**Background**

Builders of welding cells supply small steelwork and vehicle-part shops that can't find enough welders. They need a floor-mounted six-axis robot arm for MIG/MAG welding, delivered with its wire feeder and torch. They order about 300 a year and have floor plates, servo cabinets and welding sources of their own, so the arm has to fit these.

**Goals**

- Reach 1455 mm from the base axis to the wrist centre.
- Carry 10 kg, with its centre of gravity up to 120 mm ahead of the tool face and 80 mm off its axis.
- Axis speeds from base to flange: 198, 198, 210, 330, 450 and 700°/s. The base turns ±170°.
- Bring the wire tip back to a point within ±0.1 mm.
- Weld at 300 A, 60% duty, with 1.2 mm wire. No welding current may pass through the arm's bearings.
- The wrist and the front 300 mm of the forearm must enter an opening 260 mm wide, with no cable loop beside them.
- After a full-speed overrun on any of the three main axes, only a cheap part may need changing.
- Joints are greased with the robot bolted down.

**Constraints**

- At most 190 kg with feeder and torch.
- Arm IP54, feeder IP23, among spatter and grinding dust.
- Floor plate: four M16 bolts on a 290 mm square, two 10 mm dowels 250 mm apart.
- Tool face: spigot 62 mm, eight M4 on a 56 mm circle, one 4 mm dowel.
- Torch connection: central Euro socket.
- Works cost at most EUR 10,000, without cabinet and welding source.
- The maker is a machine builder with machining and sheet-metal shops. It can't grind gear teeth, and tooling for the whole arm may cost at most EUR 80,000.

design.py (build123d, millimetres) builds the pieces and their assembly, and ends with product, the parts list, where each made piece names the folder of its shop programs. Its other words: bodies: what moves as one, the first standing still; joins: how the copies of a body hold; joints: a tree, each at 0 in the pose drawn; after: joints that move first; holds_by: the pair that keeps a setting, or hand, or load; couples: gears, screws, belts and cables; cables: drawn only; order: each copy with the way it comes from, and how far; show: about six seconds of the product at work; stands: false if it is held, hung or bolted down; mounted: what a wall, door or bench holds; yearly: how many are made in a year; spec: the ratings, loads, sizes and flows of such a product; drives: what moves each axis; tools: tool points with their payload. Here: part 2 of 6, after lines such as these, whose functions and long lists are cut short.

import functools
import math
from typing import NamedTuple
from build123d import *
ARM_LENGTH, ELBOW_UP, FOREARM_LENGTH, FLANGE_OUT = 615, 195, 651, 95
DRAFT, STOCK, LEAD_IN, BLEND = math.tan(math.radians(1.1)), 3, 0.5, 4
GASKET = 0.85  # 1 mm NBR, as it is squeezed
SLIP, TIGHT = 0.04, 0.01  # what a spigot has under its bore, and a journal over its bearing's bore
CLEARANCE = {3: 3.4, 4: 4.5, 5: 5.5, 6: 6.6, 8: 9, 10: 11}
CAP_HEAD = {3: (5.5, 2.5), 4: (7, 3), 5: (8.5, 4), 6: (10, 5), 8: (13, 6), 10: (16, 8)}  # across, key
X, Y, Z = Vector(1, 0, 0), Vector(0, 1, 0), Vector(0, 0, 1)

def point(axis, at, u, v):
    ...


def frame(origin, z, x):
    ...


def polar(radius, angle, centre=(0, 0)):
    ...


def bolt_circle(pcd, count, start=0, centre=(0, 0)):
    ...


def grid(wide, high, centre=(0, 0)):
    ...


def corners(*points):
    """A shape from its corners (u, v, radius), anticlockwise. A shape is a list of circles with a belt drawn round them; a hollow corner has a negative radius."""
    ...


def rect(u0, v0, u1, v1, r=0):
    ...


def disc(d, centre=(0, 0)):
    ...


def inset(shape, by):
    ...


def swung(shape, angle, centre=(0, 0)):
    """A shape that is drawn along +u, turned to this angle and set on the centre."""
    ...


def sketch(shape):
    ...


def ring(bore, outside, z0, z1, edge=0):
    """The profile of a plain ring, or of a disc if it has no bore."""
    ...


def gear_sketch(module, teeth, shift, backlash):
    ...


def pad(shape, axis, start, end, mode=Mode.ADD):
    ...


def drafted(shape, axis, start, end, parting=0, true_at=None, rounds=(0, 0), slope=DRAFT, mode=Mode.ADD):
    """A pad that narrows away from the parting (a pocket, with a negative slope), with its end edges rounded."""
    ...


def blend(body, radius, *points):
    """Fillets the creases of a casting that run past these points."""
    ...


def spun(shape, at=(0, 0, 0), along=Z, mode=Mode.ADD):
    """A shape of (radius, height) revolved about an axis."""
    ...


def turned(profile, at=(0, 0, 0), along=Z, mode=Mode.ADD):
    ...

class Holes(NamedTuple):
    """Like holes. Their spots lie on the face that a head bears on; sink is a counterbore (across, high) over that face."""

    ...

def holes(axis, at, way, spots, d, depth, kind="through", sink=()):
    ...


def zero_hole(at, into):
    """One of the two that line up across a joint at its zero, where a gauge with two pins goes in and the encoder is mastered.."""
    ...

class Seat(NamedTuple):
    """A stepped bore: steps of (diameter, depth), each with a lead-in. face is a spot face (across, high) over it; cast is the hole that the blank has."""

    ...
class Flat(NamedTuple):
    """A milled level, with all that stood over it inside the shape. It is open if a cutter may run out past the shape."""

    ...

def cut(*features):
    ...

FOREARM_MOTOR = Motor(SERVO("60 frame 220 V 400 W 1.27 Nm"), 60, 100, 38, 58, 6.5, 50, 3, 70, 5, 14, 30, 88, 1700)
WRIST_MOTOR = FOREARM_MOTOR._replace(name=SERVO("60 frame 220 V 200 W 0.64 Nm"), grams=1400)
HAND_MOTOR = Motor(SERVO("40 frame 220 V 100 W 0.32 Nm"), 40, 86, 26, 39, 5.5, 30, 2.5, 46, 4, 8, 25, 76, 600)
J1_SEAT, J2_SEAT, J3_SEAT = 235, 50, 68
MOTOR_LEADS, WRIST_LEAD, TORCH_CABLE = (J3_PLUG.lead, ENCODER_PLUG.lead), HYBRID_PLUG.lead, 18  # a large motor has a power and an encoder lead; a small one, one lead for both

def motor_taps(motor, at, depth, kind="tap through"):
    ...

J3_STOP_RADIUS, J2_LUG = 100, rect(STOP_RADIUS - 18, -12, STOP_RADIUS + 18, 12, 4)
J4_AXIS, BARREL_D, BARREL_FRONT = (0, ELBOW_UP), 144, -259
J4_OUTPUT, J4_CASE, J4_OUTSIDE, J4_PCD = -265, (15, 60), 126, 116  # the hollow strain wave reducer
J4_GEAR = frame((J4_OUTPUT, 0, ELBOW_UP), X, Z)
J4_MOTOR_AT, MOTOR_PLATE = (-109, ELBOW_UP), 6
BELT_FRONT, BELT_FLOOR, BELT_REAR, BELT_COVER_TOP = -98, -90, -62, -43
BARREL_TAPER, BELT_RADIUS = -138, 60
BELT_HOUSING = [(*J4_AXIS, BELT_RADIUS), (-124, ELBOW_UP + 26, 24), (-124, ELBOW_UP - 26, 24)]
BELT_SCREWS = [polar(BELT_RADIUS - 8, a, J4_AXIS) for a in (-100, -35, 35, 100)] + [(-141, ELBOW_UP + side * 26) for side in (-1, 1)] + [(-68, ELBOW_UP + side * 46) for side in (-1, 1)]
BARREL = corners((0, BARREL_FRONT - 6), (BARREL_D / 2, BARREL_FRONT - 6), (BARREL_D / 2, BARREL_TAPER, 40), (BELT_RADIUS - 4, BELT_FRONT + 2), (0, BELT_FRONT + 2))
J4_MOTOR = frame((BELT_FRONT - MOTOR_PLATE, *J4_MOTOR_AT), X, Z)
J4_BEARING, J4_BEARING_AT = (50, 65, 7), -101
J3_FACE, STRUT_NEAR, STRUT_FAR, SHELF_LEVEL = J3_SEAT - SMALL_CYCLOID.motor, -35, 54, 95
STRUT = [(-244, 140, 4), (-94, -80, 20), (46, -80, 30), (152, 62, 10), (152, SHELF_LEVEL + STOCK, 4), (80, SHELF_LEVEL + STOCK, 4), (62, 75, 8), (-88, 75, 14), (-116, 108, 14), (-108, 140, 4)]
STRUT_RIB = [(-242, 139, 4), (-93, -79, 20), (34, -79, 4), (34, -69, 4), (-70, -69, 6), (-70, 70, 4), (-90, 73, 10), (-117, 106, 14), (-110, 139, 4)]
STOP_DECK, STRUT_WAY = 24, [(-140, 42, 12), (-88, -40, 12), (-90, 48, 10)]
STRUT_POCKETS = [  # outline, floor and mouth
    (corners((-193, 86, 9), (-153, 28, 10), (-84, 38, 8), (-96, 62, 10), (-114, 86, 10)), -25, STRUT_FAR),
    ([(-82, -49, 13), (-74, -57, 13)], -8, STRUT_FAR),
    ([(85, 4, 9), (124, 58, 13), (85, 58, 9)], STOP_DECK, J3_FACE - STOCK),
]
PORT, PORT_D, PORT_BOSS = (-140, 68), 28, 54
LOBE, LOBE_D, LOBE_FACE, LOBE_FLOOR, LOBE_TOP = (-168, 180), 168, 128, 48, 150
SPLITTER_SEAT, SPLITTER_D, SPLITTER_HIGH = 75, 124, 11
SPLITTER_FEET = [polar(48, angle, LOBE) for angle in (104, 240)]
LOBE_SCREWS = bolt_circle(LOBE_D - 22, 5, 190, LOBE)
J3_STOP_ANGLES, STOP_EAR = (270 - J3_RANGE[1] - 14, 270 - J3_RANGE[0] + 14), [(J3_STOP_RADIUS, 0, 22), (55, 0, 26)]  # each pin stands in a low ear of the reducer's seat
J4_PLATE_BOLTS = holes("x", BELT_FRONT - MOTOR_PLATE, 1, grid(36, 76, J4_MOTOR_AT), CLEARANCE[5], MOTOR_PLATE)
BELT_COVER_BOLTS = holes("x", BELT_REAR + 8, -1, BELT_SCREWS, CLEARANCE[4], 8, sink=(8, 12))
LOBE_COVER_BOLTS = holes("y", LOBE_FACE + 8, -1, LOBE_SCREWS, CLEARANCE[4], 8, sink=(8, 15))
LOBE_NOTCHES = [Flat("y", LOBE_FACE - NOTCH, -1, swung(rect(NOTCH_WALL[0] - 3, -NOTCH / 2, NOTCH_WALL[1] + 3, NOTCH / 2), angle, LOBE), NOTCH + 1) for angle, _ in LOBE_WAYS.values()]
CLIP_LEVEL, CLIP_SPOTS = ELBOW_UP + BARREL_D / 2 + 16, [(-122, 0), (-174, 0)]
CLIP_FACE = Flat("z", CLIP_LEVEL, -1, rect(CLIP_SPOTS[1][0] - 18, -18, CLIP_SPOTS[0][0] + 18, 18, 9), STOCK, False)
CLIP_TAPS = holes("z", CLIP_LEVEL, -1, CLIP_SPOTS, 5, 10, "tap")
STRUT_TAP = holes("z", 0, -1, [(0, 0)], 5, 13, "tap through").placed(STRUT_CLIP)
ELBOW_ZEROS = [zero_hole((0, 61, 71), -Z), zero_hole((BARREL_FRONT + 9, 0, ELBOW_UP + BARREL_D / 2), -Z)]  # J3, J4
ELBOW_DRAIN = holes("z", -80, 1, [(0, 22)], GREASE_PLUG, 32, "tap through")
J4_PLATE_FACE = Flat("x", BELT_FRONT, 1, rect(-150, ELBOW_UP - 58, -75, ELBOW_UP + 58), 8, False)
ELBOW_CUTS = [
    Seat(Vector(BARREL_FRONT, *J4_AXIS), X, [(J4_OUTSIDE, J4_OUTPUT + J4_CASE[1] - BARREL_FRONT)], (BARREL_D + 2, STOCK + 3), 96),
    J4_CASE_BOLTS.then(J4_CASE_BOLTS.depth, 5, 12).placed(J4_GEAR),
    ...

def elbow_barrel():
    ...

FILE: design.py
@functools.cache
def elbow_skin():
    with BuildPart() as lobe_room:
        drafted(disc(LOBE_D - 18, LOBE), "y", LOBE_FLOOR, LOBE_FACE + 10, slope=-DRAFT, true_at=LOBE_FACE, rounds=(5, 0))
        for spot in LOBE_SCREWS:
            drafted(disc(13, spot), "y", LOBE_FLOOR - 1, LOBE_FACE + 11, true_at=LOBE_FACE, mode=Mode.SUBTRACT)
        spun(BARREL, (0, *J4_AXIS), X, Mode.SUBTRACT)
        pad(disc(2 * BELT_RADIUS, J4_AXIS), "x", BELT_FRONT - 8, 0, Mode.SUBTRACT)
        for d, spot in ((30, LOBE), *((16, foot) for foot in SPLITTER_FEET)):
            drafted(disc(d, spot), "y", LOBE_FLOOR - 1, SPLITTER_SEAT + 2, mode=Mode.SUBTRACT)
    with BuildPart() as skin:
        drafted(corners(*STRUT), "y", J3_FACE - STOCK, STRUT_FAR, rounds=(0, 2.5))
        drafted(corners(*STRUT_RIB), "y", STRUT_NEAR, J3_FACE - 1, rounds=(3, 0))
        drafted(disc(PORT_BOSS, PORT), "y", STRUT_NEAR - 3 - STOCK, STRUT_NEAR + 1)
        for angle in J3_STOP_ANGLES:
            drafted(swung(STOP_EAR, angle), "y", STRUT_FAR - 1, J3_SEAT + STOCK)
            blend(skin, 2 * BLEND, point("y", STRUT_FAR, *polar(J3_STOP_RADIUS + STOP_EAR[0][2], angle)))
        for shape, floor, mouth in STRUT_POCKETS:
            drafted(shape, "y", floor, mouth + math.copysign(1, mouth), floor, mouth, (4, 0), -DRAFT, Mode.SUBTRACT)
        drafted(disc(142), "y", STRUT_FAR - 1, J3_SEAT + STOCK)
        add(elbow_barrel())
        drafted(disc(LOBE_D, LOBE), "y", 0, LOBE_FACE + STOCK)
        for x, _ in CLIP_SPOTS:
            drafted(rect(x - 10, ELBOW_UP + 50, x + 10, CLIP_LEVEL + 2, 4), "y", -11, 11, rounds=(2, 2))
        add(lobe_room.part, mode=Mode.SUBTRACT)
        drafted(disc(100), "y", J3_FACE - 10, J3_SEAT + 10, slope=-DRAFT, mode=Mode.SUBTRACT)
        blend(skin, BLEND, (PORT[0] - PORT_BOSS / 2, STRUT_NEAR, PORT[1]))
        blend(skin, 2.5, (CLIP_SPOTS[0][0], 11, 261), (CLIP_SPOTS[1][0], 11, 266))
        blend(skin, 2 * BLEND, (-233, 62, 231))
    return skin.part


@functools.cache
def elbow_room():
    """The cored room of the J4 drive, from the reducer's seat to the belt housing, and the way in the strut.."""
    seat, wall = J4_OUTPUT + J4_CASE[1], BARREL_D / 2 - 7
    with BuildPart() as room:
        spun(corners((0, BARREL_FRONT - 35), (60, BARREL_FRONT - 35), (60, seat - STOCK), (48, seat - STOCK), (48, seat + 20), (wall, seat + 20, 4), (wall, BARREL_TAPER - 2, 30), (wall - 10.5, -112, 4), (26, -112), (26, BELT_REAR), (0, BELT_REAR)), (0, *J4_AXIS), X)
        with BuildPart(mode=Mode.PRIVATE) as belt:
            pad(inset(BELT_HOUSING, 6), "x", BELT_FLOOR + 1, BELT_REAR + 35)
            for spot in BELT_SCREWS:
                pad(disc(12, spot), "x", BELT_FLOOR, BELT_REAR + 6, Mode.SUBTRACT)
        add(belt.part)
        drafted(STRUT_WAY, "y", 0, STOP_DECK, rounds=(4, 4))
    return room.part


def make_elbow():
    with BuildPart() as elbow:
        add(elbow_skin())
        add(elbow_room(), mode=Mode.SUBTRACT)
        cut(*ELBOW_CUTS, J4_PLATE_FACE, *LOBE_NOTCHES, CLIP_FACE, CLIP_TAPS, STRUT_TAP, ELBOW_DRAIN, *ELBOW_ZEROS)
    return elbow.part


class Cover(NamedTuple):
    """A cast pan with a rounded back and a boss at each screw; hub is a boss for a bearing."""

    shape: list
    axis: str
    face: float
    top: float
    edge: float
    bolts: Holes
    hub: tuple = ()

    @property
    def way(self):
        return 1 if self.top > self.face else -1

    @property
    def parting(self):
        return self.face - self.way * 2

    @property
    def bosses(self):
        return [[v for name, v in zip("xyz", spot) if name != self.axis] for spot in self.bolts.spots]

    def joint(self):
        return Flat(self.axis, self.face, self.way, inset(self.shape, -2), STOCK + 1)

    def skin(self):
        with BuildPart() as skin:
            drafted(self.shape, self.axis, self.parting, self.top, self.parting, self.face, (0, self.edge), 2 * DRAFT)
            if self.hub:
                drafted(disc(64, self.hub), self.axis, self.top - self.way, self.top + self.way * 4, self.parting)
        return skin.part

    def room(self):
        mouth = self.parting - self.way
        with BuildPart() as room:
            drafted(inset(self.shape, COVER_RIM), self.axis, mouth, self.top - self.way * COVER_WALL, mouth, self.face, (0, self.edge - 5), 2 * DRAFT)
            for spot in self.bosses:
                drafted(disc(13, spot), self.axis, mouth - self.way, self.top, mouth - self.way, self.face, slope=-2 * DRAFT, mode=Mode.SUBTRACT)
            if self.hub:
                drafted(disc(60, self.hub), self.axis, self.top - self.way * 8, self.top, self.top, mode=Mode.SUBTRACT)
        return room.part


def cast_cover(cover, *cuts):
    with BuildPart() as piece:
        add(cover.skin())
        add(cover.room(), mode=Mode.SUBTRACT)
        cut(cover.joint(), cover.bolts, *cuts)
    return piece.part


def gasket(axis, outside, inside, spots, screw):
    """A frame of rubber sheet with an eye at each screw.."""
    with BuildPart() as piece:
        pad(inset(outside, 0.3), axis, -0.5, 0.5)
        pad(inside, axis, -0.5, 0.5, Mode.SUBTRACT)
        for spot in spots:
            pad(disc(screw + 7, spot), axis, -0.5, 0.5)
        cut(holes(axis, -0.5, 1, spots, CLEARANCE[screw], 1))
    return piece.part


def cover_gasket(cover):
    return gasket(cover.axis, cover.shape, inset(cover.shape, COVER_RIM + 1), cover.bosses, 4)


COVER_RIM, COVER_WALL = 6, 4
TUBE_D, TUBE_BORE, TUBE_COLLAR, TUBE_BEARING = 40, 37, (46, 3), (40, 52, 7)
ELBOW_COVER = Cover(inset(disc(LOBE_D, LOBE), DRAFT * LOBE_FACE), "y", LOBE_FACE + GASKET, LOBE_TOP, 16, LOBE_COVER_BOLTS)
BELT_COVER = Cover(BELT_HOUSING, "x", BELT_REAR + GASKET, BELT_COVER_TOP, 8, BELT_COVER_BOLTS, J4_AXIS)
TUBE_BEARING_SEAT = Seat(Vector(BELT_COVER_TOP + 2, *J4_AXIS), -X, [(TUBE_BEARING[1] - 2 * TIGHT, TUBE_BEARING[2]), (48, 11)], (66, STOCK + 1))


def make_elbow_cover():
    return cast_cover(ELBOW_COVER)


def make_belt_cover():
    return cast_cover(BELT_COVER, TUBE_BEARING_SEAT)


def make_elbow_gasket():
    return cover_gasket(ELBOW_COVER)


def make_belt_gasket():
    return cover_gasket(BELT_COVER)


# ---------------------------------------------------------------- forearm, from the wrist centre
BEAM = [(0, 0, 60), (272, -90, -90), (360, 2, 26), (322, 48, 63)]
FORK, TRAY_FLOOR, BEAM_FACE, COVER_TOP, TRAY_WALL = 58, 64, 100, 115, 7
NECK_D, NECK_BORE, NECK_END, SCOOP = 136, 108, FOREARM_LENGTH + BARREL_FRONT - 2, disc(294, (245, -150))
HUB_FACE, HUB_WALL, HUB_D, HUB_PCD = FOREARM_LENGTH + J4_OUTPUT, 9, 96, 56
BRIDGE = [(188, 30, 4), (357, 30, 4), (357, 104, 10), (276, 102, 60), (188, 89, 10)]
# The wrist motors lie here. The smaller has 4 to the cast walls, and the way of the larger is milled
TUNNEL = [(199, 34, 4), (268, 34, 4), (284, 37, 4), (346, 37, 6), (346, 93, 6), (281, 93, 6), (260, 83, 6), (199, 83, 4)]
MOTOR_WAY = Flat("y", -TRAY_FLOOR - 1, -1, rect(276, 34, 350, 96.5, 10.5), 2 * TRAY_FLOOR + 2, False)
COVER_SCREWS = [(-52, -10), (48, -43), (143, -21), (247, 3), (355, -16), (370, 76), (245, 92), (143, 76), (34, 59)]
J5_MOTOR_AT, J6_MOTOR_AT, PLATE_LEVEL = (314, 65), (226, 59), 74
J5_MOTOR, J6_MOTOR = frame(point("y", PLATE_LEVEL, *J5_MOTOR_AT), Y, -X), frame(point("y", -PLATE_LEVEL, *J6_MOTOR_AT), -Y, X)
PLATE_POSTS = {1: [(292, 21), (335, 21), (362, 50)], -1: [(205, 21), (245, 21), (186, 52)]}  # far side, near side
PLATE_FRONT, BLOCK_AT, BLOCK = {1: 280, -1: 176}, {1: (270, 20.5), -1: (166, 20.5)}, (12, 23, 9)
J5_OUTPUT, J5_SEAT, J5_FLANGE, J5_PILOT, J5_HUB = 50, 68, (93, 8), 72, 56  # the J5 reducer
J5_GEAR = frame((0, J5_OUTPUT, 0), Y, X)
J5_CASE_BOLTS = holes("z", J5_SEAT + J5_FLANGE[1] - J5_OUTPUT, -1, bolt_circle(82, 8, 22.5), CLEARANCE[5], J5_FLANGE[1])
J5_BEARING, J5_BEARING_AT, J5_FLOAT = (65, 85, 10), -62, 1.5  # the reducer locates the wrist, and this outer ring slides in its seat
HUB_BOLTS = holes("x", HUB_FACE - HUB_WALL, 1, bolt_circle(HUB_PCD, 6), CLEARANCE[6], HUB_WALL)
HUB_DOWEL = holes("x", HUB_FACE, -1, [(0, -40)], 6, 6, "ream")
HUB_BACK_FACE = Flat("x", HUB_FACE - HUB_WALL, 1, disc(68), 4, False)
PLATE_BOLTS = {side: holes("y", side * (PLATE_LEVEL + MOTOR_PLATE), -side, spots, CLEARANCE[5], MOTOR_PLATE) for side, spots in PLATE_POSTS.items()}
BLOCK_BOLTS = holes("z", BLOCK[2], -1, [(0, -7), (0, 7)], CLEARANCE[4], BLOCK[2])
BLOCK_PLACES = {side: frame(point("y", side * PLATE_LEVEL, *at), Y * side, X) for side, at in BLOCK_AT.items()}
COVER_BOLTS = {side: holes("y", side * (COVER_TOP - 5.5), -side, COVER_SCREWS, CLEARANCE[4], COVER_TOP - 5.5 - BEAM_FACE, sink=(8, 7)) for side in (-1, 1)}
COVER_PLUG = {side: holes("y", side * COVER_TOP, -side, [(-28, 10)], 6, 4, "tap through") for side in (-1, 1)}
COUPLER_AT, COUPLER_PITCH, COUPLER_LEVEL, COUPLER_THICK = (334, 17), 26, -TRAY_FLOOR - 1, 3  # the wrist motors plug in here, under the near cover
COUPLER_SHAPE, COUPLER_WINDOW = ([(*spot, 6.5) for spot in grid(wide - 13, high - 13, COUPLER_AT)] for wide, high in ((68, 24), (46, 20)))
COUPLER_BOLTS = holes("y", COUPLER_LEVEL - COUPLER_THICK, 1, [(COUPLER_AT[0] + side * 29, COUPLER_AT[1]) for side in (-1, 1)], CLEARANCE[4], COUPLER_THICK)
COUPLER_CUTS = [Flat("y", COUPLER_LEVEL, 1, inset(COUPLER_SHAPE, -2), STOCK + 1, False), Flat("y", -44, 1, COUPLER_WINDOW, -44 - COUPLER_LEVEL, False), COUPLER_BOLTS.then(COUPLER_THICK, 4, 7)]
FOREARM_ZEROS = [zero_hole((NECK_END - 8, 0, NECK_D / 2), -Z), zero_hole((-BEAM[0][2] - DRAFT * 34, 66, 0), X)]  # J4, J5
FOREARM_CUTS = [
    Seat(Vector(NECK_END, 0, 0), -X, [(HUB_D, NECK_END - HUB_FACE), (TUBE_COLLAR[0] + 0.4, NECK_END - HUB_FACE + TUBE_COLLAR[1]), (TUBE_D, NECK_END - HUB_FACE + HUB_WALL + 4)], (NECK_D + 2, STOCK + 1), 32),
    HUB_BOLTS.then(HUB_WALL, HUB_BOLTS.d, HUB_WALL + 2, "through")._replace(into=-X),
    HUB_DOWEL,
    Seat(Vector(0, J5_SEAT, 0), -Y, [(J5_PILOT, J5_SEAT - FORK + 1)], (J5_FLANGE[0] + 1, BEAM_FACE - J5_SEAT), 64),
    J5_CASE_BOLTS.then(J5_FLANGE[1], 5, J5_SEAT - FORK, "tap through").placed(J5_GEAR),
    Seat(Vector(0, J5_BEARING_AT - J5_BEARING[2], 0), Y, [(J5_BEARING[1], J5_BEARING[2] + J5_FLOAT), (79, 15)], (J5_FLANGE[0] + 1, 28), 64),
]
for side in (-1, 1):
    FOREARM_CUTS += [
        Flat("y", side * BEAM_FACE, -side, inset(BEAM, -2), STOCK + 1),
        COVER_BOLTS[side].then(COVER_BOLTS[side].depth, 4, 12),
        PLATE_BOLTS[side].then(MOTOR_PLATE, 5, 9.5)._replace(sink=(19, STOCK + 1)),
        Flat("y", side * PLATE_LEVEL, -side, rect(BLOCK_AT[side][0] - 8.5, 8.5, BLOCK_AT[side][0] + 8.5, 36, 4.5), STOCK + 1, False),
        BLOCK_BOLTS.then(BLOCK[2], 4, 9).placed(BLOCK_PLACES[side]),
    ]


@functools.cache
def forearm_skin():
    with BuildPart() as skin:
        spun(corners((0, BRIDGE[0][0] + 6), (NECK_D / 2, BRIDGE[0][0] + 6, 6), (NECK_D / 2, NECK_END + STOCK), (0, NECK_END + STOCK)), along=X)
        pad(SCOOP, "y", -NECK_D, NECK_D, Mode.SUBTRACT)
        pad(rect(0, -80, SCOOP[0][0] + 30, 8), "y", -NECK_D, NECK_D, Mode.SUBTRACT)
        drafted(corners(*BRIDGE), "y", -FORK - 4, FORK + 4)
        for side in (-1, 1):
            drafted(BEAM, "y", side * FORK, side * (BEAM_FACE + STOCK), true_at=BEAM_FACE, rounds=(4, 0))
        blend(skin, BLEND, *((326, side * 66, -14) for side in (-1, 1)))
        blend(skin, BLEND, *((234, side * FORK, 8) for side in (-1, 1)))
    return skin.part


@functools.cache
def forearm_pockets():
    """The two belt trays and the tunnel between them.."""
    with BuildPart() as pockets:
        for side in (-1, 1):
            with BuildPart(mode=Mode.PRIVATE) as tray:
                drafted(inset(BEAM, TRAY_WALL), "y", side * TRAY_FLOOR, side * (BEAM_FACE + 10), true_at=BEAM_FACE, rounds=(3, 0), slope=-DRAFT)
                for spot in COVER_SCREWS:
                    drafted(disc(11, spot), "y", side * FORK, side * (BEAM_FACE + 11), true_at=BEAM_FACE, mode=Mode.SUBTRACT)
                u, top = BLOCK_AT[side][0], side * (PLATE_LEVEL + 2)
                for post in (rect(u - 7, 2, u + 7, 32, 5), *(disc(16, spot) for spot in PLATE_POSTS[side])):
                    drafted(post, "y", side * FORK, top, true_at=top, mode=Mode.SUBTRACT)
                if side < 0:
                    drafted(COUPLER_SHAPE, "y", -FORK, COUPLER_LEVEL - 2, true_at=COUPLER_LEVEL, mode=Mode.SUBTRACT)
                drafted(disc(112), "y", side * FORK, J5_SEAT + 2 if side > 0 else J5_BEARING_AT - J5_BEARING[2] - 2, mode=Mode.SUBTRACT)
                drafted(disc(64), "y", side * (FORK - 1), side * (BEAM_FACE - 10), slope=-DRAFT)
            add(tray.part)
        drafted(corners(*TUNNEL), "y", -TRAY_FLOOR - 4, TRAY_FLOOR + 4, slope=-DRAFT)
    return pockets.part


@functools.cache
def forearm_bore():
    """The way of the torch cable."""
    with BuildPart() as bore:
        spun(corners((0, 150), (NECK_BORE / 2, 150), (NECK_BORE / 2, HUB_FACE - HUB_WALL - 2, 10), (0, HUB_FACE - HUB_WALL - 2)), along=X)
        pad(rect(-NECK_D, BRIDGE[0][1], NECK_D, NECK_D), "x", 140, HUB_FACE, Mode.SUBTRACT)
        pad(disc(32), "x", HUB_FACE - 20, NECK_END + 25)
    return bore.part


def make_forearm():
    with BuildPart() as forearm:
        add(forearm_skin())
        add([forearm_pockets(), forearm_bore()], mode=Mode.SUBTRACT)
        cut(*FOREARM_CUTS, HUB_BACK_FACE, MOTOR_WAY, *COUPLER_CUTS, *FOREARM_ZEROS)
    return forearm.part


SIDE_COVERS = {side: Cover(BEAM, "y", side * (BEAM_FACE + GASKET), side * COVER_TOP, 9, COVER_BOLTS[side]) for side in (-1, 1)}


@functools.cache
def make_near_cover():
    return cast_cover(SIDE_COVERS[-1], COVER_PLUG[-1])


def make_far_cover():
    with BuildPart() as cover:
        mirror(make_near_cover(), Plane.XZ)
    return cover.part


def make_cover_gasket():
    return cover_gasket(SIDE_COVERS[1])


# ---------------------------------------------------------------- wrist body, from the wrist centre
WRIST_HALF, WRIST_HIGH, WRIST_FACE, WRIST_BACK, CAP_FACE, CHEEK_GAP, CHEEK_END = 56, 62, -63, -30, -71, (-19, 38), 37
WRIST_FRONT = rect(-WRIST_HALF, -WRIST_HIGH, WRIST_HALF, WRIST_HIGH, 28)
J6_BEARING, J6_BEARING_AT, GEAR_FLOOR = (60, 76, 8), -58, -43
# Each gear is thinned by its backlash. With the wrist closed, the mesh bush is turned from outside until the spur pair has 0.01 left at its tightest tooth,
# and so 0.02 on average. The flange then has 0.02 / 32.8 + 0.02 / 16.5 / 5.5 rad of play: 2.9 arcmin, or 0.1 at the wire.
MODULE, PINION_TEETH, RING_TEETH, SHIFT, BACKLASH = 0.8, 15, 82, 0.3, 0.02
BEVEL_MODULE, BEVEL_TEETH, BEVEL_FACE, BEVEL_BACKLASH = 1.5, (14, 22), 6.5, 0.01  # at the 27 Nm peak: 360 N, 920 MPa on the flank, 150 at the root
LAYSHAFT = -MODULE * (PINION_TEETH + RING_TEETH) / 2
FRONT_BEARING, REAR_BEARING, REAR_BEARING_AT, INPUT_BEARING = (10, 26, 8), (8, 19, 6), 23, (12, 28, 8)
BUSH_D, BUSH_LONG, BUSH_THROW, LAYSHAFT_WAY, TRUNNION_D, SPRING_ROOM = 28, 16, 0.25, 21, 45, 0.8
TONGUE_WIDE, TONGUE_LONG, TONGUE_ARM = 4, 5, 11  # on the back of the mesh bush; a swing of 20 degrees changes the backlash by 0.06
FRONT_SEAL, REAR_SEAL, INPUT_SEAL, SEALING_CAP, DRIFT_CAP = (65, 72, 4), (40, 47, 4), (15, 28, 7), (TRUNNION_D, 7), (13, 4.5)
J6_PLACE, LAYSHAFT_PLACE = frame((J6_BEARING_AT, 0, 0), -X, -Y), frame((GEAR_FLOOR, LAYSHAFT, 0), -X, -Y)
BUSH_PLACE = LAYSHAFT_PLACE * Pos(0, BUSH_THROW, 0)
TRUNNION_PLACE, TRUNNION_LIP, TRUNNION_NOSE = frame((0, -WRIST_HALF, 0), -Y, -X), 19, 28
TRUNNION_BOLTS = holes("z", TRUNNION_LIP, -1, bolt_circle(55, 4, 45), CLEARANCE[4], TRUNNION_LIP)
KEEPER_THICK = 1.5
KEEPER_BOLTS = holes("z", KEEPER_THICK, -1, [(0, -18), (0, 18)], CLEARANCE[3], KEEPER_THICK)
KEEPER_TAPS = KEEPER_BOLTS.then(KEEPER_THICK, 3, 6)
CAP_SCREWS, CAP_PIN, CAP_SPIGOT, CAP_ROOM = grid(88, 96), (50.5, 0), 90, 10.5
CAP_BOLTS = holes("x", CAP_FACE + 2.5, 1, CAP_SCREWS, CLEARANCE[4], WRIST_FACE - CAP_FACE - 2.5, sink=(8, 3))
CAP_DOWEL = holes("x", WRIST_FACE, 1, [CAP_PIN], 4, 6, "ream")
GEAR_ROOM = rect(LAYSHAFT - BUSH_D / 2 - 0.6, -23, LAYSHAFT + 20, 23, 6)
J5_OUTPUT_BOLTS = holes("y", J5_OUTPUT - 8, 1, bolt_circle(32, 8), CLEARANCE[6], 8, sink=(11, 6))
# Grease goes in at the bevel gears, through the layshaft's front bearing, and out over the ring gear
WRIST_PORTS = [Holes([point("y", LAYSHAFT, *polar(CHEEK_END, -45))], point("y", 0, *polar(1, 135)), 6, 8, "tap", onward=8), holes("z", WRIST_HIGH, -1, [(GEAR_FLOOR - 4.5, 0)], 6, 8, "tap")._replace(onward=19)]
# Two set screws, one from the top and one from below, turn the mesh bush by its tongue and then lock it
MESH_SPOT, MESH_MOUTH, MESH_THREAD = (GEAR_FLOOR + BUSH_LONG - TONGUE_LONG / 2, LAYSHAFT - TONGUE_ARM), 56, (21, 17)  # the thread begins so high, and is so long
MESH_WAYS = [holes("z", side * MESH_MOUTH, -side, [MESH_SPOT], CLEARANCE[5], MESH_MOUTH - MESH_THREAD[0], "blind") for side in (-1, 1)]
MESH_TAPS = [way_in.then(way_in.depth, 4, MESH_THREAD[1], "tap through") for way_in in MESH_WAYS]
REAR_FLOOR = REAR_BEARING_AT + REAR_BEARING[2] + SPRING_ROOM
WRIST_CUTS = [
    Flat("x", WRIST_FACE, 1, inset(WRIST_FRONT, -8), STOCK + 1),
    Seat(Vector(WRIST_FACE, 0, 0), X, [(CAP_SPIGOT, CAP_ROOM), (72, GEAR_FLOOR - WRIST_FACE), (REAR_SEAL[1], GEAR_FLOOR - WRIST_FACE + REAR_SEAL[2]), (REAR_SEAL[0] + 1.5, WRIST_BACK - WRIST_FACE + 4)]),
    Flat("x", GEAR_FLOOR, 1, GEAR_ROOM, GEAR_FLOOR - WRIST_FACE, False),
    Seat(BUSH_PLACE.position, X, [(BUSH_D, BUSH_LONG + 0.05), (LAYSHAFT_WAY, 25)]),
    Flat("x", REAR_FLOOR, 1, disc(REAR_BEARING[1], (LAYSHAFT, 0)), 12, False),
    holes("x", REAR_FLOOR, 1, [(LAYSHAFT, 0)], DRIFT_CAP[0], CHEEK_END - REAR_FLOOR),  # a drift backs the rear bearing's inner ring through it
    KEEPER_TAPS.placed(LAYSHAFT_PLACE),
    CAP_BOLTS.then(CAP_BOLTS.depth, 4, 12),
    CAP_DOWEL,
    Flat("y", -WRIST_HALF, 1, rect(-69, -66, 42, 66), STOCK + 2),
    Seat(TRUNNION_PLACE.position, Y, [(TRUNNION_D, WRIST_HALF + CHEEK_GAP[0] + 2)]),
    TRUNNION_BOLTS.then(TRUNNION_LIP, 4, 8).placed(TRUNNION_PLACE),
    J5_OUTPUT_BOLTS,
    Flat("y", WRIST_HALF, -1, rect(-69, -66, 42, 66), STOCK + 2),
    Seat(Vector(0, WRIST_HALF, 0), -Y, [(J5_HUB, WRIST_HALF - J5_OUTPUT)]),
]


@functools.cache
def wrist_skin():
    parting = WRIST_FACE - STOCK
    with BuildPart() as skin:
        drafted(rect(-WRIST_HALF - 4, -WRIST_HIGH, WRIST_HALF + 4, WRIST_HIGH, 32), "x", parting, 45, parting, WRIST_FACE)
        pad([(-80, -70, 0), (-44, -44, 20), (0, 0, CHEEK_END), (-44, 44, 20), (-80, 70, 0)], "y", -70, 70, Mode.INTERSECT)
        lean = DRAFT * (50 - WRIST_BACK)
        pad(corners((WRIST_BACK, CHEEK_GAP[0] + lean, 4), (50, CHEEK_GAP[0]), (50, CHEEK_GAP[1] + lean), (WRIST_BACK, CHEEK_GAP[1], 6)), "z", -70, 70, Mode.SUBTRACT)
    return skin.part


def make_wrist_body():
    with BuildPart() as wrist:
        add(wrist_skin())
        cut(*WRIST_CUTS, *WRIST_PORTS, *MESH_WAYS, *MESH_TAPS)
    return wrist.part


# The cap holds the flange's bearing in an unbroken bore, on an unbroken shoulder
# It lands on the body metal to metal, with flange sealant. The dowel fills the back of its hole, and the front is the wrist's zero hole for J5 and J6.
CAP_EDGE, CLAMP_NIP, CLAMP_THICK = 3, 0.2, 3  # both rings of the J6 bearing stand proud of their seats by the nip
CAP_BACK = J6_BEARING_AT - CLAMP_NIP
CLAMP_RING = ring(70, CAP_SPIGOT - 1, -CLAMP_THICK, 0, 0.3)
CLAMP_RING_BOLTS = holes("z", -CLAMP_THICK, 1, bolt_circle(83, 8, 22.5), CLEARANCE[3], CLAMP_THICK)
CAP_CUTS = [
    Seat(Vector(CAP_BACK, 0, 0), -X, [(J6_BEARING[1], J6_BEARING[2] - CLAMP_NIP), (FRONT_SEAL[1], CAP_BACK - CAP_FACE + 1)]),
    CLAMP_RING_BOLTS.then(CLAMP_THICK + CLAMP_NIP, 3, 8).placed(J6_PLACE),
    holes("x", WRIST_FACE, -1, [CAP_PIN], CAP_DOWEL.d, WRIST_FACE - CAP_FACE, "ream through"),
    CAP_BOLTS,
]


def make_wrist_cap():
    with BuildPart() as cap:
        pad(WRIST_FRONT, "x", CAP_FACE, WRIST_FACE)
        fillet(cap.faces().sort_by(Axis.X)[0].edges(), CAP_EDGE)
        pad(disc(CAP_SPIGOT - SLIP / 2), "x", WRIST_FACE, CAP_BACK)
        cut(*CAP_CUTS)
    return cap.part


def make_clamp_ring():
    return turned_piece(CLAMP_RING, CLAMP_RING_BOLTS)


# ---------------------------------------------------------------- shafts, gears and pulleys
# The guide tube is pressed into the forearm up to its collar, which the J4 reducer's output then shuts in; its far end runs in a sealed bearing in the belt cover.
GUIDE_TUBE_AT, TUBE_LENGTH, TUBE_SEAT = frame((J4_OUTPUT - HUB_WALL, *J4_AXIS), X, Z), 236, HUB_WALL - TUBE_COLLAR[1]
GUIDE_TUBE = [(TUBE_BORE, 0, 0.4), (TUBE_D + 0.03, 0, 0.4), (TUBE_D + 0.03, TUBE_SEAT), (TUBE_COLLAR[0], TUBE_SEAT, 0.3), (TUBE_COLLAR[0], HUB_WALL, 0.3), (TUBE_D - 0.02, HUB_WALL)]
GUIDE_TUBE += [(TUBE_D - 0.02, TUBE_LENGTH, 0.5), (TUBE_BORE, TUBE_LENGTH, 0.4)]
# In the tube a liner keeps the torch cable apart from the two wrist leads; it is wide enough for the power pin.
LINER, LINER_AT, LINER_OVER, LEAD_WAYS = (20, 22), (-2, 0), 12, [(12.4, side * 4.2) for side in (-1, 1)]
DRIVE_TUBE_AT, DRIVE_BORE, DRIVE_END = J4_GEAR * Pos(0, 0, 65), 42, 147
DRIVE_JOURNAL = J4_BEARING_AT - DRIVE_TUBE_AT.position.X
DRIVE_TUBE = [(DRIVE_BORE, -2.5, 0.3), (48 - SLIP, -2.5, 0.5), (48 - SLIP, 0), (74, 0, 0.5), (74, 6, 0.5), (54, 6), (54, DRIVE_JOURNAL, 0.3), (J4_BEARING[0] + TIGHT, DRIVE_JOURNAL)]
DRIVE_TUBE += [(J4_BEARING[0] + TIGHT, DRIVE_JOURNAL + 8), (J4_BEARING[0] - SLIP, DRIVE_JOURNAL + 9), (J4_BEARING[0] - SLIP, DRIVE_END, 0.5), (DRIVE_BORE, DRIVE_END, 0.5)]
DRIVE_BOLTS = holes("z", 6, -1, bolt_circle(64, 6, 30), CLEARANCE[4], 6)

JOURNAL = -J5_BEARING_AT - WRIST_HALF + J5_BEARING[2]
SHIM, TRUNNION_SPIGOT, TRUNNION_SEAL, PINION_WAY = 0.5, 7, (42, 1.5), 24.2  # the shim is picked from 0.3 to 0.6, to set the bevel pair's play
INPUT_AT = TRUNNION_NOSE - 3 * INPUT_BEARING[2]  # two bearings, and the room of a third between them for the seal
SEAL_GROOVE = [(TRUNNION_D - SLIP, -4.5), (TRUNNION_D - 2.4, -4.5), (TRUNNION_D - 2.4, -2.5), (TRUNNION_D - SLIP, -2.5)]
TRUNNION = [(38, -TRUNNION_SPIGOT, 0.3), (TRUNNION_D - SLIP, -TRUNNION_SPIGOT, 0.5), *SEAL_GROOVE, (TRUNNION_D - SLIP, SHIM), (J5_BEARING[0] + TIGHT, SHIM, 0.8), (J5_BEARING[0] + TIGHT, JOURNAL), (70, JOURNAL, 0.3)]
TRUNNION += [(70, TRUNNION_LIP, 0.5), (TRUNNION_D, TRUNNION_LIP), (TRUNNION_D, TRUNNION_NOSE, 0.5), (INPUT_BEARING[1], TRUNNION_NOSE, 0.5), (INPUT_BEARING[1], INPUT_AT - SPRING_ROOM)]
TRUNNION += [(PINION_WAY, INPUT_AT - SPRING_ROOM), (PINION_WAY, 0), (38, 0)]
TRUNNION_KEEPER = Pos(0, 0, TRUNNION_NOSE)


class Key(NamedTuple):
    """A parallel key to DIN 6885 A, on the +x side of a shaft along z."""

    shaft: float
    side: int
    sunk: float
    long: int
    at: float  # its middle

    def shape(self):
        return [(0, self.at + way * (self.long - self.side) / 2, self.side / 2) for way in (-1, 1)]

    def way(self):
        return Flat("x", self.shaft / 2 - self.sunk, -1, self.shape(), self.side, False)

    @property
    def top(self):
        return self.shaft / 2 - self.sunk + self.side


# The pinion is cut on the end of its shaft, and the wheel is keyed; their backs and the set screw are measured from the apex of the cones.
BEVEL_BORES, BEVEL_HUBS, BEVEL_BACKS = (0, FRONT_BEARING[0]), (15, 18), (WRIST_HALF + INPUT_AT + LAYSHAFT, 19)
BEVEL_PLACES = frame((0, LAYSHAFT, 0), -Y, -X), frame((0, LAYSHAFT, 0), -X, -Y)
BEVEL_KEY = Key(BEVEL_BORES[1], 3, 1.8, 10, GEAR_FLOOR + 14)
BEVEL_SCREW = holes("x", BEVEL_HUBS[1] / 2, -1, [(0, 16)], 3, BEVEL_HUBS[1] / 2 - BEVEL_KEY.top, "tap through")
INPUT_PLACE, INPUT_END = TRUNNION_PLACE * Pos(0, 0, INPUT_AT), 48
INPUT_STEPS = [k * INPUT_BEARING[2] for k in range(4)]
INPUT_SHANK = [(0, 0), (INPUT_BEARING[0] + TIGHT, 0), (INPUT_BEARING[0] + TIGHT, INPUT_STEPS[3]), (INPUT_BEARING[0] - 0.02, INPUT_STEPS[3] + 1), (INPUT_BEARING[0] - 0.02, INPUT_END, 0.5), (0, INPUT_END)]
SEAL_SLEEVE = ring(INPUT_BEARING[0] - TIGHT, INPUT_SEAL[0], *INPUT_STEPS[1:3], 0.5)  # it parts the two inner rings, and the seal runs on it
PINION_WIDE, PINION_D, PINION_TAIL = 11, MODULE * (PINION_TEETH + 2 + 2 * SHIFT), GEAR_FLOOR - REAR_BEARING_AT
REAR_JOURNAL = REAR_BEARING[0] + 0.007  # k5
PINION_SHAFT = [(0, PINION_TAIL - REAR_BEARING[2]), (REAR_JOURNAL, PINION_TAIL - REAR_BEARING[2], 0.5), (REAR_JOURNAL, PINION_TAIL), (BEVEL_BORES[1] - 0.02, PINION_TAIL, 0.3)]
PINION_SHAFT += [(BEVEL_BORES[1] - 0.02, -FRONT_BEARING[2]), (FRONT_BEARING[0] + TIGHT, -FRONT_BEARING[2] + 0.5), (FRONT_BEARING[0] + TIGHT, 0), (PINION_D, 0), (PINION_D, PINION_WIDE, 0.3), (0, PINION_WIDE)]
MESH_SPACER = ring(10.2, 14, GEAR_FLOOR + BEVEL_BACKS[1], -FRONT_BEARING[2], 0.3)  # faced to the bevel wheel's marked mounting distance
BUSH_RELIEF, BUSH_WAY = (LAYSHAFT_WAY + 1, -FRONT_BEARING[2] - 1), 17
MESH_BUSH = [(BUSH_WAY, -BUSH_LONG), (BUSH_D - 0.02, -BUSH_LONG, 0.4), (BUSH_D - 0.02, 0), (BUSH_RELIEF[0], 0), BUSH_RELIEF, (BUSH_WAY, BUSH_RELIEF[1])]
BUSH_BORE = Flat("z", -FRONT_BEARING[2], -1, disc(FRONT_BEARING[1], (0, -BUSH_THROW)), FRONT_BEARING[2], False)
BUSH_TONGUE = rect(BUSH_WAY / 2 - 2, -BUSH_THROW - TONGUE_WIDE / 2, BUSH_D / 2 + 1, TONGUE_WIDE / 2 - BUSH_THROW)
RING_FACE, RING_D, RING_HUB = (-13, -3), MODULE * (RING_TEETH + 2 - 2 * SHIFT), 63
RING_GEAR = [(REAR_SEAL[0], RING_FACE[0], 0.3), (RING_D, RING_FACE[0]), (RING_D, RING_FACE[1]), (RING_HUB, RING_FACE[1]), (RING_HUB, 0, 0.3), (REAR_SEAL[0], 0, 0.5)]
RING_BOLTS = holes("z", RING_FACE[0] + 3.2, 1, bolt_circle(51, 6, 30), CLEARANCE[3], -RING_FACE[0] - 3.2, sink=(6, 4))

FLANGE_FACE, FLANGE_D, FLANGE_BAND, FLANGE_BORE, FLANGE_PCD = FLANGE_OUT + J6_BEARING_AT, 62, 74, 35, 56  # the tool face: spigot 62, 8 x M4 on 56, dowel 4 H7
RING_SEAT = REAR_SEAL[0] + 2 * TIGHT  # it is ground with the bearing's journal, so that the ring gear runs true
TOOL_FLANGE = [(FLANGE_BORE, -22, 0.8), (REAR_SEAL[0] - SLIP, -22, 0.8), (REAR_SEAL[0] - SLIP, RING_FACE[0] - 1), (RING_SEAT, RING_FACE[0]), (RING_SEAT, CLAMP_NIP)]
TOOL_FLANGE += [(J6_BEARING[0] + TIGHT, CLAMP_NIP, 0.5), (J6_BEARING[0] + TIGHT, J6_BEARING[2]), (FRONT_SEAL[0], J6_BEARING[2], 0.3)]
TOOL_FLANGE += [(FRONT_SEAL[0], 14), (FLANGE_BAND, 14, 0.5), (FLANGE_BAND, FLANGE_FACE - 10, 2), (FLANGE_D - SLIP, FLANGE_FACE - 10), (FLANGE_D - SLIP, FLANGE_FACE, 0.4), (FLANGE_BORE, FLANGE_FACE, 0.8)]
FLANGE_ZERO = zero_hole((-FLANGE_BAND / 2, 0, 19), X)
FLANGE_TAPS = holes("z", FLANGE_FACE, -1, bolt_circle(FLANGE_PCD, 8, 22.5), 4, 10, "tap")
FLANGE_DOWEL = holes("z", FLANGE_FACE, -1, [(0, -FLANGE_PCD / 2)], 4, 8, "ream")
RING_TAPS = RING_BOLTS.then(RING_BOLTS.depth + CLAMP_NIP, 3, 8)


class Pulley(NamedTuple):
    """An HTD pulley: a nose, the toothed rim and a hub, from z = 0."""

    pitch: int
    teeth: int
    bore: float
    nose: tuple  # across, long
    wide: float
    hub: tuple
    screw: int
    keyed: tuple = ()  # its key: side, sunk, long

    @property
    def long(self):
        return self.nose[1] + self.wide + self.hub[1]

    @property
    def d(self):
        return self.teeth * self.pitch / math.pi - {3: 0.76, 5: 1.14}[self.pitch]

    @property
    def groove(self):
        """Its width, and its depth."""
        return {3: (2, 1.25), 5: (3, 2.15)}[self.pitch]

    def profile(self):
        rim, hub = self.nose[1], self.nose[1] + self.wide
        nose = [(self.nose[0], 0, 0.3), (self.nose[0], rim)] if rim else []
        return [(self.bore, 0, 0.3), *nose, (self.d, rim, 0.3), (self.d, hub, 0.3), (self.hub[0], hub), (self.hub[0], hub + self.hub[1], 0.5), (self.bore, hub + self.hub[1], 0.3)]

    def key(self, start=0):
        """On a shaft where the pulley starts at this height."""
        return Key(self.bore, *self.keyed, start + self.long - 2 - self.keyed[2] / 2)

    def keyway(self):
        return Flat("z", 0, -1, rect(0, -self.key().side / 2, self.key().top + 0.3, self.key().side / 2), self.long, False)

    def set_screw(self):
        return holes("x", self.hub[0] / 2, -1, [(0, self.long - 4.5)], self.screw, self.hub[0] / 2 - self.key().top, "tap through")

    def clamp_screw(self):
        return holes("y", -4, 1, [((self.bore + self.nose[0]) / 4, self.nose[1] / 2 - HUB_SLIT)], CLEARANCE[self.screw], 4, sink=(CAP_HEAD[self.screw][0] + 0.5, self.nose[0] / 2))

    def clamp_tap(self):
        return self.clamp_screw().then(4 + HUB_SLIT / 2, self.screw, self.nose[0] / 2 - 3, "tap through")


# The driven pulleys are keyed. A set screw holds the key down, and retaining compound takes up the play of key and bore.
J4_PULLEY = Pulley(5, 48, J4_BEARING[0], (54, 6), 15, (68, 20), 5, (5, 2.5, 20))
J5_PULLEY = Pulley(3, 40, 12, (0, 0), 11, (28, 9), 4, (4, 2.5, 16))
J6_PULLEY = Pulley(3, 80, INPUT_BEARING[0], (15, 4), 11, (28, 9), 4, J5_PULLEY.keyed)
J4_PULLEY_UP, J5_PULLEY_UP = DRIVE_JOURNAL + J4_BEARING[2], 38
J4_PULLEY_AT, J5_PULLEY_AT, J6_PULLEY_AT = DRIVE_TUBE_AT * Pos(0, 0, J4_PULLEY_UP), J5_GEAR * Pos(0, 0, J5_PULLEY_UP), TRUNNION_PLACE * TRUNNION_KEEPER
DRIVE_KEY = J4_PULLEY.key(J4_PULLEY_UP)
# On the motors the nose is a slit clamp hub, which holds five times the motor's peak torque or more, and the rim has flanges.
J4_MOTOR_PULLEY = Pulley(5, 28, FOREARM_MOTOR.shaft, (34, 12), 15, (48, 1), 4)
J5_MOTOR_PULLEY = Pulley(3, 32, WRIST_MOTOR.shaft, (32, 10), 11, (34, 1), 3)
J6_MOTOR_PULLEY = Pulley(3, 16, HAND_MOTOR.shaft, (24, 10), 11, (18, 1), 3)
MOTOR_PULLEY_UP, HUB_SLIT = Pos(0, 0, 4), 1


def turned_piece(profile, *cuts):
    with BuildPart() as piece:
        turned(profile)
        cut(*cuts)
    return piece.part


def make_guide_tube():
    return turned_piece(GUIDE_TUBE)


def make_drive_tube():
    return turned_piece(DRIVE_TUBE, DRIVE_BOLTS, DRIVE_KEY.way())


def make_trunnion():
    return turned_piece(TRUNNION, TRUNNION_BOLTS, KEEPER_TAPS.placed(TRUNNION_KEEPER))


def make_trunnion_shim():
    return turned_piece(ring(TRUNNION_D + 0.4, J5_BEARING[0] - 1, 0, SHIM), TRUNNION_BOLTS)


def make_mesh_spacer():
    return turned_piece(MESH_SPACER)


def make_mesh_bush():
    """An eccentric round the layshaft's front bearing; the tongue on its back lies between two set screws."""
    with BuildPart() as bush:
        turned(MESH_BUSH)
        extrude(Pos(0, 0, -BUSH_LONG) * (sketch(disc(BUSH_D + 6)) - sketch(BUSH_TONGUE)), TONGUE_LONG, dir=Z, mode=Mode.SUBTRACT)
        cut(BUSH_BORE)
    return bush.part


def make_seal_sleeve():
    return turned_piece(SEAL_SLEEVE)


def make_tool_flange():
    return turned_piece(TOOL_FLANGE, FLANGE_TAPS, FLANGE_DOWEL, RING_TAPS, FLANGE_ZERO)


def hobbed(teeth, shift, start, end):
    """Cuts the gaps of a spur gear between two heights."""
    gaps = sketch(disc(MODULE * (teeth + 5))) - gear_sketch(MODULE, teeth, shift + 0.001, BACKLASH)
    extrude(Pos(0, 0, start) * gaps, end - start, dir=Z, mode=Mode.SUBTRACT)


def make_pinion_shaft():
    with BuildPart() as shaft:
        turned(PINION_SHAFT)
        hobbed(PINION_TEETH, SHIFT, 0, PINION_WIDE)
        cut(BEVEL_KEY.way())
    return shaft.part


def make_ring_gear():
    with BuildPart() as gear:
        turned(RING_GEAR)
        hobbed(RING_TEETH, -SHIFT, *RING_FACE)
        cut(RING_BOLTS)
    return gear.part


def grooved(pulley):
    wide, deep = pulley.groove
    with BuildSketch(Plane.XY.offset(pulley.nose[1]), mode=Mode.PRIVATE) as grooves:
        with PolarLocations(pulley.d / 2 - deep + wide / 2 + 0.5, pulley.teeth):
            SlotCenterToCenter(1, wide)
    extrude(grooves.sketch, pulley.wide, dir=Z, mode=Mode.SUBTRACT)


def make_pulley(pulley):
    with BuildPart() as wheel:
        turned(pulley.profile())
        grooved(pulley)
        cut(pulley.keyway(), pulley.set_screw())
    return wheel.part


# ---------------------------------------------------------------- plates and blocks inside
J4_PLATE = rect(-38, -46, 32, 46, 6)
J5_PLATE = corners((PLATE_FRONT[1], 12, 4), (344, 12, 6), (371, 40, 6), (371, 58, 6), (345, 95.5, 4), (PLATE_FRONT[1], 95.5, 4))
J6_PLATE = corners((PLATE_FRONT[-1], 12, 4), (256, 12, 4), (256, 81, 4), (200, 81, 6), (PLATE_FRONT[-1], 64, 6))
SLOT_TRAVEL, BLOCK_SHAPE = 4, rect(-BLOCK[0] / 2, -BLOCK[1] / 2, BLOCK[0] / 2, BLOCK[1] / 2, 2)
JACK = holes("x", -BLOCK[0] / 2, 1, [(0, 3.5)], 4, BLOCK[0], "tap through")


def plate_taps(motor, at):
    return motor_taps(motor, at, MOTOR_PLATE)


def motor_plate(shape, axis, level, motor, at, slots):
    """A steel plate that carries a motor; its slots let the belt be tensioned."""
    centre = [v for name, v in zip("xyz", at.position) if name != axis]
    with BuildPart() as plate:
        pad(shape, axis, level, level + MOTOR_PLATE)
        pad(disc(motor.pilot + 0.3, centre), axis, level, level + MOTOR_PLATE, Mode.SUBTRACT)
        for u, v in slots:
            pad([(u + way * SLOT_TRAVEL / 2, v, CLEARANCE[5] / 2) for way in (-1, 1)], axis, level, level + MOTOR_PLATE, Mode.SUBTRACT)
        cut(plate_taps(motor, at))
    return plate.part


def make_j4_motor_plate():
    shape = [(u + J4_MOTOR_AT[0], v + J4_MOTOR_AT[1], r) for u, v, r in J4_PLATE]
    return motor_plate(shape, "x", BELT_FRONT - MOTOR_PLATE, FOREARM_MOTOR, J4_MOTOR, [(p.Y, p.Z) for p in J4_PLATE_BOLTS.spots])


def make_j5_motor_plate():
    return motor_plate(J5_PLATE, "y", PLATE_LEVEL, WRIST_MOTOR, J5_MOTOR, PLATE_POSTS[1])


def make_j6_motor_plate():
    return motor_plate(J6_PLATE, "y", -PLATE_LEVEL - MOTOR_PLATE, HAND_MOTOR, J6_MOTOR, PLATE_POSTS[-1])


def make_tension_block():
    with BuildPart() as block:
        pad(BLOCK_SHAPE, "z", 0, BLOCK[2])
        cut(BLOCK_BOLTS, JACK)
    return block.part


def make_keeper():
    """The outer ring of a small bearing is held against it by the gears' thrust and a wave spring."""
    with BuildPart() as keeper:
        pad(corners((-13, -10, 6), (-4, -22, 3), (4, -22, 3), (13, -10, 6), (13, 10, 6), (4, 22, 3), (-4, 22, 3), (-13, 10, 6)), "z", 0, KEEPER_THICK)
        pad(disc(22), "z", 0, KEEPER_THICK, Mode.SUBTRACT)
        cut(KEEPER_BOLTS)
    return keeper.part


# ---------------------------------------------------------------- torch, from the wrist centre
TORCH_PLATE, HOLDER_REAR, HOLDER_FRONT, SENSOR_END, BOOT_END, CLAMP_REAR, CORE_END, LINER_END = -105, -178, -200, -240, -278, -280, -310, -313
BAR_LEVEL, BAR_WIDE, BAR_HIGH, BAR_EDGE, BAR_SUNK, BAR_ROOM = -39, 25, 14, 4, 2, 0.2  # both its ends lie in pockets, which clock the torch
NECK_CORNER, NECK_BEND, NECK_RADIUS, SWAN_D, SWAN_BORE, NECK_IN, NECK_OUT = -367, 45, 45, 14, 9, 44, 100
SLEEVE_OUT, NOZZLE_OUT, NOZZLE_D, NOZZLE_BORE, NOZZLE_THREAD = 60, 159, 20, 16, 18  # M18 x 1
# The current runs in the sensor's brass core. Its liner, the pin cover, the neck sleeve and the insulator cover it from the cable to the tip,
# and a laminate cup, eight bushes and a ceramic dowel part the whole mount from the robot.
CORE_D, LINER_D, CORE_REAR, PIN_THREAD = 20, 24, HOLDER_REAR + 10, 14  # M24 x 1.5 on the liner, M14 x 1.5 in the core
BAR_ENDS, BAR_SPOTS = (TORCH_PLATE + BAR_SUNK, HOLDER_REAR - BAR_SUNK), [(side * 6.5, BAR_LEVEL) for side in (-1, 1)]
BAR_SECTION = rect(-BAR_WIDE / 2, BAR_LEVEL - BAR_HIGH / 2, BAR_WIDE / 2, BAR_LEVEL + BAR_HIGH / 2, BAR_EDGE)
BAR_POCKETS = [Flat("x", level, way_in, inset(BAR_SECTION, -BAR_ROOM / 2), BAR_SUNK, False) for level, way_in in zip(BAR_ENDS, (1, -1))]
# The cup is only squeezed, with 20 MPa. Each screw bears on a captive steel washer and a glass-epoxy bush, with 100 MPa at its 3.5 kN.
CUP_WALL, CUP_D, CUP_DEEP, TORCH_BORE, BUSH_HOLE, BUSH_COLLAR, STEEL_WASHER = 2, 66, 9, 44, 6, (9, 1.5), (4.3, 9, 0.8)
CUP_TOP, CUP_RIM = FLANGE_FACE + CUP_WALL, FLANGE_FACE - CUP_DEEP
FLANGE_CUP = [(FLANGE_D, CUP_RIM, 0.4), (CUP_D - SLIP, CUP_RIM), (CUP_D - SLIP, CUP_TOP, 0.4), (TORCH_BORE, CUP_TOP), (TORCH_BORE, FLANGE_FACE), (FLANGE_D, FLANGE_FACE)]
CUP_HOLES = [bolts.then(-CUP_WALL, CLEARANCE[4], CUP_WALL, "through") for bolts in (FLANGE_TAPS, FLANGE_DOWEL)]
TORCH_FLOOR = -FLANGE_OUT - CUP_WALL
TORCH_REAR, TORCH_THICK = TORCH_FLOOR + CUP_DEEP + 1, TORCH_FLOOR - TORCH_PLATE
TORCH_BOLTS = FLANGE_TAPS.placed(J6_PLACE).then(TORCH_PLATE + FLANGE_OUT, CLEARANCE[4], TORCH_THICK, "through")
TORCH_DOWEL = FLANGE_DOWEL.placed(J6_PLACE).then(-CUP_WALL, 4, 4.5, "ream")._replace(into=-X)
TORCH_BUSH = [(4.2, 0.2 - TORCH_THICK), (BUSH_HOLE - 0.1, 0.2 - TORCH_THICK, 0.3), (BUSH_HOLE - 0.1, 0), (BUSH_COLLAR[0], 0), BUSH_COLLAR, (4.2, BUSH_COLLAR[1])]
BAR_REAR_BOLTS = holes("x", BAR_ENDS[0] + 9, -1, BAR_SPOTS, CLEARANCE[5], 9, sink=(9.2, 8))  # their heads stay 4 from the tool flange
BAR_FRONT_BOLTS = holes("x", BAR_ENDS[1] - 5, 1, BAR_SPOTS, CLEARANCE[5], 5, sink=(9.2, 16))
SENSOR_BOLTS = holes("x", HOLDER_REAR - 4.5, -1, bolt_circle(34, 4, 45), CLEARANCE[4], HOLDER_REAR - 4.5 - HOLDER_FRONT, sink=(7.5, 5))
TORCH_FLANGE_CUTS = [Seat(Vector(TORCH_REAR, 0, 0), -X, [(CUP_D, TORCH_REAR - TORCH_FLOOR), (TORCH_BORE, TORCH_REAR - TORCH_PLATE + 1)]), TORCH_BOLTS.then(TORCH_THICK, BUSH_HOLE, TORCH_THICK, "through")._replace(into=-X)]
TORCH_FLANGE_CUTS += [TORCH_DOWEL, BAR_REAR_BOLTS, BAR_POCKETS[0]]
HOLDER_CUTS = [holes("x", HOLDER_REAR, -1, [(0, 0)], LINER_D, HOLDER_REAR - HOLDER_FRONT, "ream through"), SENSOR_BOLTS, BAR_FRONT_BOLTS, BAR_POCKETS[1]]
LUG_WALL = 2
HOLDER_SLOPE = [(HOLDER_FRONT, -27), (HOLDER_FRONT + 13, BAR_LEVEL - BAR_HIGH / 2 - LUG_WALL)]
BAR_TAPS = [bolts.then(bolts.depth, 5, 12) for bolts in (BAR_REAR_BOLTS, BAR_FRONT_BOLTS)]
PIN_PLACE = frame((CORE_REAR, 0, 0), -X, Z)
# The torch cable is coaxial. Its core hose goes over the pin's barbed spigot, so that wire liner and gas have the bore to themselves, with 16 mm2 for the gas.
# Its 50 mm2 of strands lie round hose and barrel, in a ring of 63 mm2. A ferrule of soft copper is crimped over them, and its bell grips the jacket.
# The brass is only pressed from outside, and all is slim enough to be drawn back through the cable liner.
PIN_BORE, SPIGOT_D, BARB, BARREL_SIZE, STRANDS_D, FERRULE_D, BELL = 6, 8, (8.8, 3), 11, 14.2, 17.2, (19.4, 10)  # barb and bell: across, long
PIN_END, SPIGOT_ROOT, BARREL_ROOT = -44, -32, -16
PIN_HEX, PIN_FLATS, COVER_HEX, COVER_FLATS = (-12, -2), 17, (-24, 2), 30
PIN_HEXAGON, COVER_HEXAGON = (corners(*bolt_circle(flats / math.cos(math.radians(30)), 6)) for flats in (PIN_FLATS, COVER_FLATS))
POWER_PIN = [(PIN_BORE, PIN_END, 0.3), (SPIGOT_D - 0.4, PIN_END), (BARB[0], PIN_END + BARB[1] - 0.5), (BARB[0], PIN_END + BARB[1]), (SPIGOT_D, PIN_END + BARB[1]), (SPIGOT_D, SPIGOT_ROOT), (BARREL_SIZE, SPIGOT_ROOT)]
POWER_PIN += [(BARREL_SIZE, BARREL_ROOT), (STRANDS_D, BARREL_ROOT, 0.3), (STRANDS_D, PIN_HEX[0]), (19.5, PIN_HEX[0], 1), (19.5, 0, 0.3), (11.5, 0), (11.5, 3), (PIN_THREAD, 3), (PIN_THREAD, 16, 1.2), (PIN_BORE, 16, 0.5)]
HOSE_BORE = 7.5  # it is stretched by 7% on the spigot
CORE_HOSE, STRANDS = ring(HOSE_BORE, BARREL_SIZE, PIN_END, SPIGOT_ROOT), ring(BARREL_SIZE, STRANDS_D, PIN_END, BARREL_ROOT)
FERRULE = [(TORCH_CABLE, PIN_END - BELL[1]), (BELL[0], PIN_END - BELL[1]), (BELL[0], PIN_END + 1), (FERRULE_D, PIN_END + 3), (FERRULE_D, PIN_HEX[0]), (STRANDS_D, PIN_HEX[0]), (STRANDS_D, PIN_END), (TORCH_CABLE, PIN_END)]
COVER_FRONT, COVER_REAR, COVER_BORE = CORE_REAR - HOLDER_REAR, PIN_END - BELL[1] - 4, CORE_D + 0.2
PIN_COVER = [(COVER_BORE, COVER_REAR), (23, COVER_REAR), (28, COVER_HEX[0]), (34, COVER_HEX[0], 1.5), (34, COVER_FRONT, 0.5), (LINER_D, COVER_FRONT, 0.5), (LINER_D, -0.5), (LINER_D - 1.5, -0.5), (LINER_D - 1.5, -3), (COVER_BORE, -3)]
# The neck goes into the core up to a shoulder, with its slot over the core's key, and through an O-ring. The clamp then closes the core's slit end on it,
# through a slit liner of glass-epoxy, which doesn't creep up to 180 C. A conical spring washer under each screw keeps its 5 kN through heat and settling.
NECK_SEAT, NECK_KEY, NECK_SEAL, NECK_SEAL_AT, JAWS_FROM = CORE_END + NECK_IN, (3, 6), (14, 1.5), CLAMP_REAR + 5, CLAMP_REAR + 2
NECK_LEAD_IN, NECK_LEAD_ANGLE = 1.5, 20  # the neck's end passes the O-ring on this cone
NECK_TIP = SWAN_D - 2 * NECK_LEAD_IN * math.tan(math.radians(NECK_LEAD_ANGLE))
NECK_SLOT = Flat("y", 2, -1, [(NECK_SEAT + 3, 0, NECK_KEY[0] / 2), (NECK_SEAT - NECK_KEY[1] + NECK_KEY[0] / 2, 0, NECK_KEY[0] / 2)], SWAN_D / 2 - 2, False)
NECK_CLAMP, CLAMP_SLIT, JAW_SLIT = [(0, 0, 15.5), (-5, -22, 4), (5, -22, 4)], 1.5, 1
CONE_WASHER, CONE_FITTED = (5.3, 11, 1.2), 1.3  # DIN 6796, pressed down from a free height of 1.55
NECK_CLAMP_BORE = holes("x", CLAMP_REAR, -1, [(0, 0)], LINER_D, CLAMP_REAR - CORE_END, "ream through")
NECK_SCREWS = holes("y", -5.5, 1, [(CLAMP_REAR - 7, -19), (CORE_END + 7, -19)], CLEARANCE[5], 5.5, sink=(11.5, 8))
NECK_TAPS = NECK_SCREWS.then(NECK_SCREWS.depth, 5, 12, "tap through")
NOZZLE_WAY = Vector(-math.cos(math.radians(NECK_BEND)), 0, -math.sin(math.radians(NECK_BEND)))
NOZZLE_PLACE = frame(Vector(NECK_CORNER, 0, 0) + NOZZLE_WAY * NECK_OUT, NOZZLE_WAY, Y)  # the neck's end
NOZZLE_REAR, NOZZLE_END, THREAD_END, NOZZLE_SEAT = SLEEVE_OUT - NECK_OUT + 3, NOZZLE_OUT - NECK_OUT, -17, 4
COLLAR, COLLAR_THREAD, GUARD_END = 9, 12, 14  # the insulator screws on the diffuser's M12 x 1 against the neck's end, and its front is the spatter guard
INSULATOR = [(SWAN_D + 0.1, NOZZLE_REAR - 3), (NOZZLE_D - 1, NOZZLE_REAR - 3, 0.5), (NOZZLE_D - 1, NOZZLE_REAR), (16.6, NOZZLE_REAR), (16.6, NOZZLE_REAR + 2), (NOZZLE_THREAD, NOZZLE_REAR + 2)]
